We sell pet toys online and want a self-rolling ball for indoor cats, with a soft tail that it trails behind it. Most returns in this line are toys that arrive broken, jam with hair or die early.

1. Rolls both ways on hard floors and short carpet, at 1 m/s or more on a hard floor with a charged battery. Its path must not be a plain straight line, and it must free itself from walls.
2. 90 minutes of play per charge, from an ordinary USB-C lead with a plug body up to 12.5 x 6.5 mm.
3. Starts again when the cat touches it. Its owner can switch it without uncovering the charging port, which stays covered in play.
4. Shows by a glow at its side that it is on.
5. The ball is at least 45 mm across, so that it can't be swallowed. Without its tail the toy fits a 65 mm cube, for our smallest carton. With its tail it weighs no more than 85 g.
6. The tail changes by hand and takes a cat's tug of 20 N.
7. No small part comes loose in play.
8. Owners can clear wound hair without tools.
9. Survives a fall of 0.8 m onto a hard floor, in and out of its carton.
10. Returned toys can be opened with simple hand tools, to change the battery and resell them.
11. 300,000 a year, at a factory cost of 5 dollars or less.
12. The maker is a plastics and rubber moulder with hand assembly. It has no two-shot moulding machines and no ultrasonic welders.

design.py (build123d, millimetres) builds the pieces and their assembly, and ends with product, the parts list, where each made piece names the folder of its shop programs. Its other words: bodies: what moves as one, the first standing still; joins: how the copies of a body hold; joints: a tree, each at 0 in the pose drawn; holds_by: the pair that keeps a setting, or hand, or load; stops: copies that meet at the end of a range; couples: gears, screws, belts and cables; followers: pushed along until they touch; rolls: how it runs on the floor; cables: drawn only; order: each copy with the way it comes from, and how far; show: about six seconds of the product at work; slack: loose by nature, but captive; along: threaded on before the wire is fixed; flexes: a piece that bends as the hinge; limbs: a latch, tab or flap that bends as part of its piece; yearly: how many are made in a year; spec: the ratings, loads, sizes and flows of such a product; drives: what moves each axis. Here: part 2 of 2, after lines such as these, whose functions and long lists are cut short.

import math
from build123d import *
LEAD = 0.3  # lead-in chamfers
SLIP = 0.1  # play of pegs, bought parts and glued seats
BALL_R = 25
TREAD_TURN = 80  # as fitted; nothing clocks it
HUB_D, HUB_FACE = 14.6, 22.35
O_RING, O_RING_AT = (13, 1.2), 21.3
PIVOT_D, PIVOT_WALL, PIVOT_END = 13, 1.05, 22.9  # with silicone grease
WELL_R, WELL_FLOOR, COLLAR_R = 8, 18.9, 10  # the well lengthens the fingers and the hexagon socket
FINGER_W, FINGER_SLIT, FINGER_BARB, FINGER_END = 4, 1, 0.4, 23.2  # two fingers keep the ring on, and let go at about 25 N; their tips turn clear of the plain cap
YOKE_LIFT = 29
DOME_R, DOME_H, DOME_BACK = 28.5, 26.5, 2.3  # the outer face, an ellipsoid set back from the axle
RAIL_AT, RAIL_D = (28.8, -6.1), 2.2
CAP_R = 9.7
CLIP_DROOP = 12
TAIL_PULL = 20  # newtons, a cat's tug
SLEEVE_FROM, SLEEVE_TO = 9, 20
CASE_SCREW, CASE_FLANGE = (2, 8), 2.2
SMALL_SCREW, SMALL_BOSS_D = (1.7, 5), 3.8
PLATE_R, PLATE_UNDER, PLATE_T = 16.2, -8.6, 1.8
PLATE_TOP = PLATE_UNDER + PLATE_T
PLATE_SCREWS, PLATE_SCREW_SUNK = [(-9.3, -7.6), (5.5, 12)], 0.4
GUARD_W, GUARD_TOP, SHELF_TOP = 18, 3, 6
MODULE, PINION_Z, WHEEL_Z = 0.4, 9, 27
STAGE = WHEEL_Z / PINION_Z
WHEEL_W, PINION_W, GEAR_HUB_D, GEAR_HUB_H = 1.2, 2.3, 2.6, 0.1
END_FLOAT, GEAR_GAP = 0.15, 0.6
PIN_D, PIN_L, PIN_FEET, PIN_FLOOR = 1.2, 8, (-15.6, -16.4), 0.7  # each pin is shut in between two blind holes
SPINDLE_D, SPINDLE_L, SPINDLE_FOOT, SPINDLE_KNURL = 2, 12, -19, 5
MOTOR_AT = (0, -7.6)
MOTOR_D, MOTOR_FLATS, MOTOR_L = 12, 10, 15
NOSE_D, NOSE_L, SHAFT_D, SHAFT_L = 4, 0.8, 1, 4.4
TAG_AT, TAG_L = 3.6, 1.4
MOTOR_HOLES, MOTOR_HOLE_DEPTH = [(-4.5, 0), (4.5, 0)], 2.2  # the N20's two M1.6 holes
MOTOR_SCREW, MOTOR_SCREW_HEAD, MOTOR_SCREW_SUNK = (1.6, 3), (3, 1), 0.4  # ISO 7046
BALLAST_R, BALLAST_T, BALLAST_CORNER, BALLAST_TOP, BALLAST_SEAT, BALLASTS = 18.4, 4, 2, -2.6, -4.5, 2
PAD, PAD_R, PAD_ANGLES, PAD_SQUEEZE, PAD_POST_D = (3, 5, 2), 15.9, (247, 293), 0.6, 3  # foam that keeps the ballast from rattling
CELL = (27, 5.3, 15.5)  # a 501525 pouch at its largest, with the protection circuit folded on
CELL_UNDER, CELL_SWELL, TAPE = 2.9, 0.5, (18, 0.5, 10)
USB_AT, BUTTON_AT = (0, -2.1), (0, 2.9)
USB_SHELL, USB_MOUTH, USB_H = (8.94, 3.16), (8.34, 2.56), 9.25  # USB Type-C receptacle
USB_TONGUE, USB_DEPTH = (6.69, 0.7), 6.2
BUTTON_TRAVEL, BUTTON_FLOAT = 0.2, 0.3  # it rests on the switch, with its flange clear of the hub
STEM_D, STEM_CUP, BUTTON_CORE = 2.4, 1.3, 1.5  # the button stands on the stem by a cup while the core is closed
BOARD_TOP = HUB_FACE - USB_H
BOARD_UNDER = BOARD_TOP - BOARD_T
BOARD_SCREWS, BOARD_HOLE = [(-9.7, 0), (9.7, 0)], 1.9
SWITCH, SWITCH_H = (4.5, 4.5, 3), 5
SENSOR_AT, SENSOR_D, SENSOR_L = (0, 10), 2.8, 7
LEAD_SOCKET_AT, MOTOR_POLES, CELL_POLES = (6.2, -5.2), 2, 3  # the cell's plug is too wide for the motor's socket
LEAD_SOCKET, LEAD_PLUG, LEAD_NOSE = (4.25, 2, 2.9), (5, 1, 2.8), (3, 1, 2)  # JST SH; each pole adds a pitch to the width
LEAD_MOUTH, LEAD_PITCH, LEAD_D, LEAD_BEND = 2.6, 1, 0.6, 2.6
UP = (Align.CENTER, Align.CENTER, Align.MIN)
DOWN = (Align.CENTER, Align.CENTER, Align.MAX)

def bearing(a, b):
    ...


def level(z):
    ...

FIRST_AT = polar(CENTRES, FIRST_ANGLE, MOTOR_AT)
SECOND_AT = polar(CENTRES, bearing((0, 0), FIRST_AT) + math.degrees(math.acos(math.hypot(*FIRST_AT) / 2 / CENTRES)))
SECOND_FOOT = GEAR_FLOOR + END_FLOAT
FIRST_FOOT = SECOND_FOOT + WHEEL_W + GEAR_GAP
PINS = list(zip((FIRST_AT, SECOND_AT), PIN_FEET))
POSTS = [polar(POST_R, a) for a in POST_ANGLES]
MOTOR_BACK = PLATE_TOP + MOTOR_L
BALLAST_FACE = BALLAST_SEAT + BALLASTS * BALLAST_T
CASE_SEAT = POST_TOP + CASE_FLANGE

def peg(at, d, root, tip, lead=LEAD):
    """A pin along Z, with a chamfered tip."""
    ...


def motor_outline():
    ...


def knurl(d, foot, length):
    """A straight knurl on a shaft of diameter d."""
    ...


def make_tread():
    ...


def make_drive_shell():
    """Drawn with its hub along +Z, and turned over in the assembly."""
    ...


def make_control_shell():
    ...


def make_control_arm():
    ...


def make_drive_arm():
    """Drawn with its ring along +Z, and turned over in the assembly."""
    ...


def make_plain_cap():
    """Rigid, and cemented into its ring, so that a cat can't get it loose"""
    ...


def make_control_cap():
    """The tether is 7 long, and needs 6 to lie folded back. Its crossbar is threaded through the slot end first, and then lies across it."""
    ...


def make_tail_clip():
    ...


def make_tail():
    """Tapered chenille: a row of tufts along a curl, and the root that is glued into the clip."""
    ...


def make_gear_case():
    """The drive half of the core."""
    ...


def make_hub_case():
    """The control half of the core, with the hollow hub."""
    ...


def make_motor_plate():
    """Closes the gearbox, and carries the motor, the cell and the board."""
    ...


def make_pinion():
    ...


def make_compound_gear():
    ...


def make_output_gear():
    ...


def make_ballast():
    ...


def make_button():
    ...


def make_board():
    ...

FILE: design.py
# Bought parts

def make_motor_can():
    with BuildPart() as p:
        extrude(motor_outline(), MOTOR_L, dir=(0, 0, 1))
        add(peg((0, 0), NOSE_D, 0, -NOSE_L, 0.15))
        add(peg((0, 0), NOSE_D, MOTOR_L, MOTOR_L + NOSE_L, 0.15))
        with Locations((-TAG_AT, 0, MOTOR_L), (TAG_AT, 0, MOTOR_L)):
            Box(0.3, 1.4, TAG_L, align=UP)
        with Locations((0, 0, MOTOR_L)):
            Cylinder((SHAFT_D + 0.04) / 2, MOTOR_L + NOSE_L, align=DOWN, mode=Mode.SUBTRACT)
        with Locations(*MOTOR_HOLES):
            Cylinder(MOTOR_SCREW[0] / 2, MOTOR_HOLE_DEPTH, align=UP, mode=Mode.SUBTRACT)
    return p.part


def make_motor_rotor():
    with BuildPart() as p:
        add(peg((0, 0), SHAFT_D, MOTOR_L - END_FLOAT, -SHAFT_L, 0.1))
        add(knurl(SHAFT_D, LEAD - SHAFT_L, PINION_W - LEAD))
    return p.part


def make_pin(d, length):
    with BuildPart() as p:
        Cylinder(d / 2, length, align=UP)
        chamfer(p.edges().filter_by(GeomType.CIRCLE), d / 10)
    return p.part


def make_spindle():
    with BuildPart() as p:
        add(make_pin(SPINDLE_D, SPINDLE_L))
        add(knurl(SPINDLE_D, LEAD, SPINDLE_KNURL))
    return p.part


def cross_recess(d, top):
    with BuildPart() as p:
        with BuildSketch(level(top)):
            Rectangle(d, d / 4)
            Rectangle(d / 4, d)
        extrude(amount=-0.45 * d)
    return p.part


def make_motor_screw():
    """Countersunk; its origin is the top of its head."""
    (d, length), (head_d, head_h) = MOTOR_SCREW, MOTOR_SCREW_HEAD
    with BuildPart() as p:
        with BuildSketch(Plane.XZ):
            Polygon((0, 0), (0, -length), (d / 2 - 0.2, -length), (d / 2, 0.2 - length), (d / 2, -head_h), (head_d / 2, (head_d - d) / 2 - head_h), (head_d / 2, 0), align=None)
        revolve(axis=Axis.Z)
        add(cross_recess(d, 0), mode=Mode.SUBTRACT)
    return p.part


def make_screw(d, length):
    """Thread-forming pan head with a cross recess."""
    with BuildPart() as p:
        with BuildSketch(Plane.XZ):
            Polygon((0, -length), (0.1 * d, -length), (d / 2, 0.8 * d - length), (d / 2, 0), (0.95 * d, 0), (0.95 * d, 0.48 * d), (0.65 * d, 0.83 * d), (0, 0.83 * d), align=None)
        revolve(axis=Axis.Z)
        add(cross_recess(d, 0.83 * d), mode=Mode.SUBTRACT)
    return p.part


def make_o_ring():
    with BuildPart() as p:
        Torus(sum(O_RING) / 2, O_RING[1] / 2)
    return p.part


def make_cell():
    with BuildPart() as p:
        Box(*CELL, align=(Align.CENTER, Align.MIN, Align.MIN))
        fillet(p.edges().filter_by(Axis.X), 1.2)
    return p.part


def make_cell_tape():
    with BuildPart() as p:
        Box(*TAPE, align=(Align.CENTER, Align.MAX, Align.MIN))
    return p.part


def make_foam_pad():
    with BuildPart() as p:
        Box(*PAD, align=UP)
    return p.part


def make_usb_socket():
    with BuildPart() as p:
        with BuildSketch():
            RectangleRounded(*USB_SHELL, 1.45)
        extrude(amount=USB_H)
        with BuildSketch(level(USB_H)):
            RectangleRounded(*USB_MOUTH, 1.2)
        extrude(amount=-USB_DEPTH, mode=Mode.SUBTRACT)
        with Locations((0, 0, USB_H - USB_DEPTH)):
            Box(*USB_TONGUE, USB_DEPTH - 1.2, align=UP)
    return p.part


def make_switch_body():
    with BuildPart() as p:
        Box(*SWITCH, align=UP)
        with Locations((0, 0, SWITCH[2] - 0.6)):
            Cylinder(STEM_D / 2 + 0.03, 1, align=UP, mode=Mode.SUBTRACT)
    return p.part


def make_switch_stem():
    with BuildPart() as p:
        add(peg((0, 0), STEM_D, SWITCH[2] - 0.6 + BUTTON_TRAVEL, SWITCH_H, 0.1))
    return p.part


def make_vibration_switch():
    """A ball tube between two square end caps."""
    with BuildPart() as p:
        with Locations((0, 0, SENSOR_D / 2)):
            Cylinder(SENSOR_D / 2 - 0.1, SENSOR_L - 1, rotation=(0, 90, 0))
        with GridLocations(SENSOR_L - 1, 1, 2, 1):
            Box(1, SENSOR_D, SENSOR_D, align=UP)
    return p.part


def widened(size, poles, more=0.0):
    return size[0], size[1] + poles * LEAD_PITCH + more, size[2] + more


def make_lead_socket(poles):
    """Its mouth faces +X; a rib keys the plug."""
    with BuildPart() as p:
        with Locations((LEAD_MOUTH, 0, 0)):
            Box(*widened(LEAD_SOCKET, poles), align=(Align.MAX, Align.CENTER, Align.MIN))
        with Locations((LEAD_MOUTH, 0, LEAD_SOCKET[2] / 2)):
            Box(*widened(LEAD_NOSE, poles), align=(Align.MAX, Align.CENTER, Align.CENTER), mode=Mode.SUBTRACT)
        with Locations((LEAD_MOUTH, 0, (LEAD_SOCKET[2] - LEAD_NOSE[2]) / 2)):
            Box(LEAD_NOSE[0], 0.5, 0.4, align=(Align.MAX, Align.CENTER, Align.MIN))
    return p.part


def make_lead_plug(poles):
    with BuildPart() as p:
        with Locations((LEAD_MOUTH, 0, LEAD_SOCKET[2] / 2)):
            Box(*widened(LEAD_NOSE, poles, 0.08), align=(Align.MAX, Align.CENTER, Align.CENTER))
            Box(LEAD_PLUG[0] - LEAD_NOSE[0], *widened(LEAD_PLUG, poles)[1:], align=(Align.MIN, Align.CENTER, Align.CENTER))
        with Locations((LEAD_MOUTH, 0, (LEAD_SOCKET[2] - LEAD_NOSE[2]) / 2)):
            Box(LEAD_NOSE[0], 0.6, 0.9, align=(Align.MAX, Align.CENTER, Align.CENTER), mode=Mode.SUBTRACT)
    return p.part


# Places

def meshed(pinion_at, wheel_at, wheel_turn):
    """The turn at which a pinion's tooth stands in a gap of its wheel."""
    way = bearing(wheel_at, pinion_at)
    return way + 180 - 180 / PINION_Z - (wheel_turn - way) * STAGE


SECOND_TURN = meshed(SECOND_AT, (0, 0), 0)
FIRST_TURN = meshed(FIRST_AT, SECOND_AT, SECOND_TURN)
MOTOR_TURN = meshed(MOTOR_AT, FIRST_AT, FIRST_TURN)

AXLE = Plane((0, 0, BALL_R), x_dir=(0, 1, 0), z_dir=(1, 0, 0)).location
OVER = Rot(180, 0, 0)
YOKE = AXLE * Rot(0, 0, YOKE_LIFT)
CLIP = YOKE * Pos(*RAIL_AT) * Rot(0, 0, -YOKE_LIFT - CLIP_DROOP)
MOTOR = AXLE * Pos(*MOTOR_AT, PLATE_TOP)
CELL_PORT, MOTOR_PORT = [AXLE * Pos(side * LEAD_SOCKET_AT[0], LEAD_SOCKET_AT[1], BOARD_UNDER) * Rot(0, 0, 90 - side * 90) * OVER for side in (1, -1)]


def point(x, y, z, frame=AXLE):
    return list((frame * Pos(x, y, z)).position)


def heading(x, y, z, frame=AXLE):
    return list((frame * Pos(x, y, z)).position - frame.position)


if __name__ == "__main__":
    gear, pin, ballast = make_compound_gear(), make_pin(PIN_D, PIN_L), make_ballast()
    case_screw, small_screw = make_screw(*CASE_SCREW), make_screw(*SMALL_SCREW)
    motor_screw, foam_pad = make_motor_screw(), make_foam_pad()
    assembly = Compound(children=[
        AXLE * Rot(0, 0, TREAD_TURN) * make_tread(),  # Tread-1
        AXLE * OVER * make_drive_shell(),  # Drive shell-1
        AXLE * make_control_shell(),  # Control shell-1
        YOKE * make_control_arm(),  # Control arm-1
        YOKE * OVER * make_drive_arm(),  # Drive arm-1
        YOKE * make_control_cap(),  # Control cap-1
        YOKE * OVER * make_plain_cap(),  # Plain cap-1
        CLIP * make_tail_clip(),  # Tail clip-1
        CLIP * make_tail(),  # Tail-1
        AXLE * make_gear_case(),  # Gear case-1
        AXLE * make_hub_case(),  # Hub case-1
        AXLE * Pos(0, 0, O_RING_AT) * make_o_ring(),  # Hub O-ring-1
        AXLE * make_motor_plate(),  # Motor plate-1
        MOTOR * make_motor_can(),  # Motor can-1
        MOTOR * make_motor_rotor(),  # Motor rotor-1
        *[MOTOR * Pos(*at, MOTOR_SCREW_SUNK - PLATE_T) * OVER * motor_screw for at in MOTOR_HOLES],  # Motor screw
        MOTOR * Pos(0, 0, -SHAFT_L) * Rot(0, 0, MOTOR_TURN) * make_pinion(),  # Pinion-1
        AXLE * Pos(*FIRST_AT, FIRST_FOOT) * Rot(0, 0, FIRST_TURN) * gear,  # Compound gear-1
        AXLE * Pos(*SECOND_AT, SECOND_FOOT) * Rot(0, 0, SECOND_TURN) * gear,  # Compound gear-2
        *[AXLE * Pos(*at, foot) * pin for at, foot in PINS],  # Gear pin
        AXLE * make_output_gear(),  # Output gear-1
        AXLE * Pos(0, 0, SPINDLE_FOOT) * make_spindle(),  # Spindle-1
        *[AXLE * Pos(0, 0, BALLAST_SEAT + k * BALLAST_T) * ballast for k in range(BALLASTS)],  # Ballast
        *[AXLE * Rot(0, 0, angle) * Pos(PAD_R, 0, BALLAST_FACE) * foam_pad for angle in PAD_ANGLES],  # Foam pad
        AXLE * Pos(0, CELL_UNDER, PLATE_TOP) * make_cell(),  # Cell-1
        AXLE * Pos(0, CELL_UNDER, PLATE_TOP + 1.5) * make_cell_tape(),  # Cell tape-1
        AXLE * Pos(0, 0, BOARD_UNDER) * make_board(),  # Board-1
        AXLE * Pos(*USB_AT, BOARD_TOP) * make_usb_socket(),  # USB socket-1
        AXLE * Pos(*BUTTON_AT, BOARD_TOP) * make_switch_body(),  # Switch body-1
        AXLE * Pos(*BUTTON_AT, BOARD_TOP) * make_switch_stem(),  # Switch stem-1
        AXLE * Pos(*BUTTON_AT) * make_button(),  # Button-1
        AXLE * Pos(*SENSOR_AT, BOARD_UNDER) * OVER * make_vibration_switch(),  # Vibration switch-1
        MOTOR_PORT * make_lead_socket(MOTOR_POLES),  # Lead socket-1
        MOTOR_PORT * make_lead_plug(MOTOR_POLES),  # Lead plug-1
        CELL_PORT * make_lead_socket(CELL_POLES),  # Cell socket-1
        CELL_PORT * make_lead_plug(CELL_POLES),  # Cell plug-1
        *[AXLE * Pos(*at, PLATE_TOP - PLATE_SCREW_SUNK) * small_screw for at in PLATE_SCREWS],  # Small screw
        *[AXLE * Pos(*at, BOARD_TOP) * small_screw for at in BOARD_SCREWS],  # Small screw
        *[AXLE * Pos(*at, CASE_SEAT) * case_screw for at in POSTS],  # Case screw
    ])

ORANGE, GREY, BLACK, SMOKE, WHITE = "#f0421a plastic", "#93949c plastic", "#1b1b1d plastic", "#26221f translucent plastic", "#eeeade plastic"
N20 = "brushed DC motor N20, 3.7 V, 16500 rpm, 0.6 A at stall, knurled shaft"
TACT = "tact switch, surface mount, 4.5 x 4.5 x 5, 3.5 N"
PLUS, MINUS = [1, 0, 0], [-1, 0, 0]
CENTRE = point(0, 0, 0)
PLUG_END = LEAD_SOCKET_AT[0] + LEAD_MOUTH - LEAD_NOSE[0] + LEAD_PLUG[0]
PLUG_LEVEL = BOARD_UNDER - LEAD_SOCKET[2] / 2


def lead(colour, *stations):
    return {"d": LEAD_D, "finish": f"{colour} plastic", "through": [["core", point(*at), heading(*way)] for at, way in stations]}


def cell_lead(colour, pole):
    """From the cell's end, round the board's pillar, to an outer pole of its plug."""
    y, z = LEAD_SOCKET_AT[1] + pole * LEAD_PITCH, SHELF_TOP + pole * 0.5
    return lead(colour, ((CELL[0] / 2, CELL_UNDER + CELL[1] / 2, z), (1, 0, 0)), ((CELL[0] / 2 + LEAD_BEND, CELL_UNDER, z), (0, -1, 0)),
                ((PLUG_END + 3.5, y + 3.5, z + 2), (-0.4, -1, 0.7)), ((PLUG_END, y, PLUG_LEVEL), (-1, 0, 0)))


def motor_lead(colour, pole):
    """From the motor's tag, between the motor and the cell's shelf, under the socket, and back into its plug."""
    y, tag, low = LEAD_SOCKET_AT[1] + pole * LEAD_PITCH / 2, MOTOR_BACK + TAG_L / 2, PLUG_LEVEL - 2 * LEAD_BEND
    run = MOTOR_AT[1] + MOTOR_FLATS / 2 + (2 + pole) * LEAD_D
    return lead(colour, ((pole * TAG_AT, MOTOR_AT[1] + 0.7, tag), (0, 1, 0)), ((pole * TAG_AT, run - LEAD_BEND, tag), (0, 1, 0)),
                ((-TAG_AT - LEAD_BEND, run, tag - 1.5), (-1, -0.2, -0.6)), ((-PLUG_END, y + 1.5, low), (-1, -0.3, 0)),
                ((-PLUG_END - LEAD_BEND, y + 0.6, low + LEAD_BEND), (0, -0.2, 1)), ((-PLUG_END, y, PLUG_LEVEL), (1, 0, 0)))


product = {
    "name": "Self-rolling cat ball with yoke and tail",
    "yearly": 300000,
    "pieces": {
        "Tread": {"folder": "tread", "material": "silicone", "finish": ORANGE},
        "Drive shell": {"folder": "drive_shell", "material": "PC", "finish": SMOKE},
        "Control shell": {"folder": "control_shell", "material": "PC", "finish": SMOKE},
        "Control arm": {"folder": "control_arm", "material": "ABS", "finish": GREY},
        "Drive arm": {"folder": "drive_arm", "material": "ABS", "finish": GREY},
        "Control cap": {"folder": "control_cap", "material": "silicone", "finish": ORANGE},
        "Plain cap": {"folder": "plain_cap", "material": "ABS", "finish": ORANGE},
        "Tail clip": {"folder": "tail_clip", "material": "PA6", "finish": GREY},
        "Gear case": {"folder": "gear_case", "material": "ABS", "finish": BLACK},
        "Hub case": {"folder": "hub_case", "material": "acetal (POM)", "finish": BLACK},
        "Motor plate": {"folder": "motor_plate", "material": "ABS", "finish": BLACK},
        "Button": {"folder": "button", "material": "ABS", "finish": GREY},
        "Pinion": {"folder": "pinion", "material": "acetal (POM)", "finish": WHITE},
        "Compound gear": {"folder": "compound_gear", "material": "acetal (POM)", "finish": WHITE},
        "Output gear": {"folder": "output_gear", "material": "acetal (POM)", "finish": WHITE},
        "Ballast": {"folder": "ballast", "material": "mild steel S235", "finish": "zinc steel"},
        "Board": {"folder": "board", "material": "FR4", "finish": "#1d6b35 plastic"},
        "Tail": {"bought": "polyester chenille tail, tapered, 90 x 15", "material": "fabric", "finish": "#b5e334 fabric", "grams": 1.5},
        "Motor can": {"bought": N20, "material": "steel", "finish": "zinc steel", "grams": 5.2,
                      "threads": [{"male": False, "d": MOTOR_SCREW[0], "pitch": 0.35, "from": [*at, 0], "to": [*at, MOTOR_HOLE_DEPTH]} for at in MOTOR_HOLES]},
        "Motor rotor": {"bought": N20, "material": "steel", "finish": "steel", "grams": 0.12},
        "Motor screw": {"bought": "countersunk screw ISO 7046 M1.6 x 3, with locking patch", "material": "steel", "finish": "zinc steel", "grams": 0.05,
                        "threads": [{"male": True, "d": MOTOR_SCREW[0], "pitch": 0.35, "from": [0, 0, -MOTOR_SCREW_HEAD[1]], "to": [0, 0, -MOTOR_SCREW[1]]}]},
        "Gear pin": {"bought": f"ISO2338 {PIN_D}x{PIN_L}"},
        "Spindle": {"bought": f"steel axle {SPINDLE_D} x {SPINDLE_L}, knurled at one end", "material": "steel", "finish": "steel", "grams": 0.3},
        "Hub O-ring": {"bought": "ORING {}x{}".format(*O_RING)},
        "Case screw": {"bought": "TAPPING {}x{}".format(*CASE_SCREW)},
        "Small screw": {"bought": "TAPPING {}x{}".format(*SMALL_SCREW)},
        "Cell": {"bought": "lithium polymer cell 501525, 3.7 V 150 mAh, 2 C, with protection circuit", "finish": "aluminium", "grams": 4},
        "Cell tape": {"bought": "double-sided foam tape 18 x 10 x 0.5", "material": "foam", "finish": WHITE, "grams": 0.02},
        "Foam pad": {"bought": "self-adhesive EVA foam pad 5 x 3 x 2", "material": "foam", "finish": BLACK, "grams": 0.01},
        "USB socket": {"bought": "USB-C receptacle, upright, 6 pins for power only, 9.25 high", "material": "stainless steel 304", "finish": "stainless steel", "grams": 0.7},
        "Switch body": {"bought": TACT, "finish": "stainless steel", "grams": 0.12},
        "Switch stem": {"bought": TACT, "finish": BLACK, "grams": 0.01},
        "Vibration switch": {"bought": "rolling-ball vibration switch, surface mount, 7 x 2.8", "finish": "brass", "grams": 0.2},
        "Lead socket": {"bought": "JST SM02B-SRSS-TB socket, 1 A", "finish": WHITE, "grams": 0.06},
        "Lead plug": {"bought": "JST SHR-02V-S plug, 1 A", "finish": WHITE, "grams": 0.03},
        "Cell socket": {"bought": "JST SM03B-SRSS-TB socket, 1 A", "finish": WHITE, "grams": 0.07},
        "Cell plug": {"bought": "JST SHR-03V-S plug, 1 A", "finish": WHITE, "grams": 0.04},
    },
    "bodies": {
        "core": ["Gear case-1", "Hub case-1", "Motor plate-1", "Motor can-1"],
        "wheel": ["Tread-1", "Drive shell-1", "Control shell-1", "Output gear-1", "Spindle-1"],
        "second gear": ["Compound gear-2"],
        "first gear": ["Compound gear-1"],
        "rotor": ["Motor rotor-1", "Pinion-1"],
        "yoke": ["Control arm-1", "Drive arm-1", "Plain cap-1"],
        "cap": ["Control cap-1"],
        "tail": ["Tail clip-1", "Tail-1"],
        "button": ["Button-1"],
        "switch": ["Switch stem-1"],
    },
    "joins": [
        ["Control shell-1", "Drive shell-1", "snap"],
        ["Tread-1", "Drive shell-1", "press"],
        ["Tread-1", "Control shell-1", "press"],
        ["Spindle-1", "Output gear-1", "press"],
        ["Pinion-1", "Motor rotor-1", "press"],
        ["Control arm-1", "Drive arm-1", "glue"],
        ["Control cap-1", "Control arm-1", "press"],
        ["Plain cap-1", "Drive arm-1", "glue"],
        ["Tail-1", "Tail clip-1", "glue"],
        *[[f"Foam pad-{k}", "Ballast-2", "glue"] for k in (1, 2)],
        ["Cell tape-1", "Motor plate-1", "glue"],
        ["Cell-1", "Cell tape-1", "glue"],
        *[[copy, "Board-1", "solder"] for copy in ("USB socket-1", "Switch body-1", "Vibration switch-1", "Lead socket-1", "Cell socket-1")],
        ["Lead plug-1", "Lead socket-1", "press"],
        ["Cell plug-1", "Cell socket-1", "press"],
    ],
    "joints": [
        {"name": "wheel", "type": "hinge", "on": "core", "moves": "wheel", "at": CENTRE, "axis": PLUS},
        {"name": "second gear", "type": "hinge", "on": "core", "moves": "second gear", "at": point(*SECOND_AT, SECOND_FOOT + 2), "axis": PLUS},
        {"name": "first gear", "type": "hinge", "on": "core", "moves": "first gear", "at": point(*FIRST_AT, FIRST_FOOT + 2), "axis": PLUS},
        {"name": "rotor", "type": "hinge", "on": "core", "moves": "rotor", "at": point(*MOTOR_AT, 0), "axis": PLUS},
        {"name": "yoke", "type": "hinge", "on": "core", "moves": "yoke", "at": CENTRE, "axis": PLUS,
         "holds_by": ["Hub O-ring-1", "Control arm-1"]},  # in the hand it turns all round, but the motor can't slip it; its drive ring runs on the wheel's hub
        {"name": "tail", "type": "ball", "on": "yoke", "moves": "tail", "at": point(0, 0, 0, CLIP), "axis": PLUS, "slack": True},  # a loose hook on a rail
        {"name": "cap", "type": "hinge", "on": "yoke", "moves": "cap", "at": point(CAP_R, 0, DOME_H - 0.8, YOKE), "axis": heading(0, 1, 0, YOKE), "range": [0, 160],
         "flexes": "Control cap-1"},  # it is pulled out and folded back on its sliding tether
        {"name": "button", "type": "slide", "on": "core", "moves": "button", "at": point(*BUTTON_AT, HUB_FACE), "axis": MINUS, "range": [-BUTTON_FLOAT, BUTTON_TRAVEL]},
        {"name": "switch", "type": "slide", "on": "core", "moves": "switch", "at": point(*BUTTON_AT, BOARD_TOP + SWITCH_H), "axis": MINUS, "range": [0, BUTTON_TRAVEL]},
    ],
    "limbs": [{"name": f"finger {k}", "of": "Drive shell-1",
               "box": [[-FINGER_W / 2 - SLIP, side * PIVOT_D / 2 - 1.4, WELL_FLOOR + SLIP], [FINGER_W / 2 + SLIP, side * PIVOT_D / 2 + 1.4, FINGER_END + 1]],
               "at": point(0, side * (PIVOT_D - PIVOT_WALL) / 2, WELL_FLOOR, AXLE * OVER), "axis": heading(side, 0, 0, AXLE * OVER), "range": [0, 4]}
              for k, side in ((1, 1), (2, -1))],
    "stops": [
        {"joint": "button", "at": -BUTTON_FLOAT, "between": ["Button-1", "Hub case-1"]},
        {"joint": "switch", "at": BUTTON_TRAVEL, "between": ["Switch stem-1", "Switch body-1"]},
    ],
    "followers": [{"joint": "switch", "between": ["Switch stem-1", "Button-1"], "toward": -1}],
    "couples": [
        {"follows": "second gear", "drive": "wheel", "ratio": -STAGE, "between": ["Compound gear-2", "Output gear-1"]},
        {"follows": "first gear", "drive": "second gear", "ratio": -STAGE, "between": ["Compound gear-1", "Compound gear-2"]},
        {"follows": "rotor", "drive": "first gear", "ratio": -STAGE, "between": ["Pinion-1", "Compound gear-1"]},
    ],
    # The motor gives 0.22 mN m at 0.15 A, and 0.52 at the board's limit of 0.3 A; 27:1 at 73 % makes 4.4 and 10 mN m, and 480 rpm or 1.3 m/s.
    "drives": [{"joint": "wheel", "by": ["Motor can-1", "Motor rotor-1"], "rated": 0.0044, "peak": 0.01, "speed": 2900}],
    "rolls": {"along": [0, -1, 0], "wheels": [["wheel", "Tread-1"]], "driven_by": "wheel"},
    # Rails: VBUS, 5 V 0.1 A from the USB-C socket J1 to the charger U3; VBAT, 3.0 to 4.2 V, 0.1 A mean and 0.3 A at most, from the cell by J2.
    # Motor: H-bridge U2 (1.8 A) by J3 and two 30 AWG leads. No brake or encoder. Its current returns through the shunt R8, and the comparator in the
    # controller U1 ends each pulse at 0.3 A. U1 ramps the duty over 0.3 s, and lets the motor run down before it reverses.
    # Rolling takes 0.09 to 0.15 A. Over 0.18 A for 0.4 s is an obstacle, and U1 backs off; it also reverses by the clock, every 2 to 6 s.
    # Button SW1, debounced over 50 ms, and vibration switch SW2 are inputs of U1, which stops the drive by putting U2 to sleep.
    "cables": [cell_lead("red", 1), cell_lead("black", -1), motor_lead("red", 1), motor_lead("black", -1)],
    "order": [
        {"put": ["Gear case-1"]},
        {"put": ["Gear pin-1", "Gear pin-2"], "from": PLUS, "travel": 25},
        {"group": "output", "steps": [{"put": ["Output gear-1"]}, {"put": ["Spindle-1"], "from": PLUS, "travel": 12}]},
        {"put": ["@output"], "from": PLUS, "travel": 28},
        {"put": ["Compound gear-2"], "from": PLUS, "travel": 25},
        {"put": ["Compound gear-1"], "from": PLUS, "travel": 25},
        {"group": "motor", "steps": [
            {"put": ["Motor plate-1"]},
            {"put": ["Motor can-1", "Motor rotor-1"], "from": PLUS, "travel": 25},
            {"put": ["Motor screw-1", "Motor screw-2"], "from": MINUS, "travel": 10},
            {"put": ["Pinion-1"], "from": MINUS, "travel": 8}]},
        {"put": ["@motor"], "from": PLUS, "travel": 25},
        {"put": ["Small screw-1", "Small screw-2"], "from": PLUS, "travel": 25},
        {"put": ["Ballast-1"], "from": PLUS, "travel": 20},
        {"put": ["Ballast-2"], "from": PLUS, "travel": 20},
        {"put": ["Foam pad-1", "Foam pad-2"], "from": PLUS, "travel": 15},
        {"group": "cell", "steps": [{"put": ["Cell-1"]}, {"put": ["Cell tape-1"], "from": [0, 0, -1], "travel": 5}]},
        {"put": ["@cell"], "path": [[0, 0, 0.08], [22, 0, 0]]},
        {"group": "board", "steps": [
            {"put": ["Board-1"]},
            {"put": ["USB socket-1"], "from": PLUS, "travel": 10},
            {"put": ["Switch body-1", "Switch stem-1"], "from": PLUS, "travel": 15},
            {"put": ["Vibration switch-1", "Lead socket-1", "Cell socket-1"], "from": MINUS, "travel": 10}]},
        {"put": ["@board"], "from": PLUS, "travel": 15},

        {"put": ["Small screw-3", "Small screw-4"], "from": PLUS, "travel": 15},
        # The plugs are crimped on the leads of cell and motor, and go in while the core is open on all sides; the hub case carries no lead.
        {"put": ["Cell plug-1"], "from": [0, 1, 0], "travel": 6},
        {"put": ["Lead plug-1"], "from": [0, -1, 0], "travel": 6},
        {"put": ["Button-1"], "from": PLUS, "travel": 10},
        {"put": ["Hub case-1"], "from": PLUS, "travel": 25},
        {"put": ["Case screw-1", "Case screw-2", "Case screw-3"], "from": PLUS, "travel": 32},
        {"put": ["Drive shell-1"], "from": MINUS, "travel": 30},
        {"put": ["Control shell-1"], "from": PLUS, "travel": 28},
        {"put": ["Tread-1"], "from": PLUS, "travel": 45},
        {"put": ["Hub O-ring-1"], "from": PLUS, "travel": 8},
        # The cap's tether is threaded through its slot before the arm goes on.
        {"group": "control side", "steps": [{"put": ["Control arm-1"]}, {"put": ["Control cap-1"], "from": PLUS, "travel": 10}]},
        {"put": ["@control side"], "from": PLUS, "travel": 30},
        {"group": "tail", "steps": [{"put": ["Tail clip-1"]}, {"put": ["Tail-1"], "from": heading(1, 0, 0, CLIP), "travel": 15}]},
        {"put": ["@tail"], "from": MINUS, "travel": 30},  # slid over the rail's open end; later it hooks on and off past its tongue
        {"group": "drive side", "steps": [{"put": ["Drive arm-1"]}, {"put": ["Plain cap-1"], "from": MINUS, "travel": 10}]},
        {"put": ["@drive side"], "from": MINUS, "travel": 35},
    ],
    "show": [
        {"move": {"button": BUTTON_TRAVEL}, "seconds": 0.3},
        {"move": {"button": 0}, "light": True, "seconds": 0.3},
        {"move": {"wheel": 40, "yoke": -60, "tail.turn": 75}, "seconds": 0.6},
        {"move": {"wheel": 500}, "seconds": 1.6, "steady": True},
        {"move": {"wheel": 480, "yoke": 180, "tail.turn": -25}, "seconds": 1},
        {"move": {"wheel": 20}, "seconds": 1.6, "steady": True},
        {"move": {"wheel": 0, "yoke": 0, "tail.turn": 0}, "seconds": 0.9},
    ],
    "spec": {"size": [None, None, 2 * BALL_R], "grams": 75, "volts": 3.7, "watts": 0.37, "run_hours": 1.5,
             "loads": [{"on": "Tail clip-1", "newtons": TAIL_PULL, "way": heading(1, 0, 0, CLIP), "at": point(SLEEVE_TO, 0, 0, CLIP)}]},
}
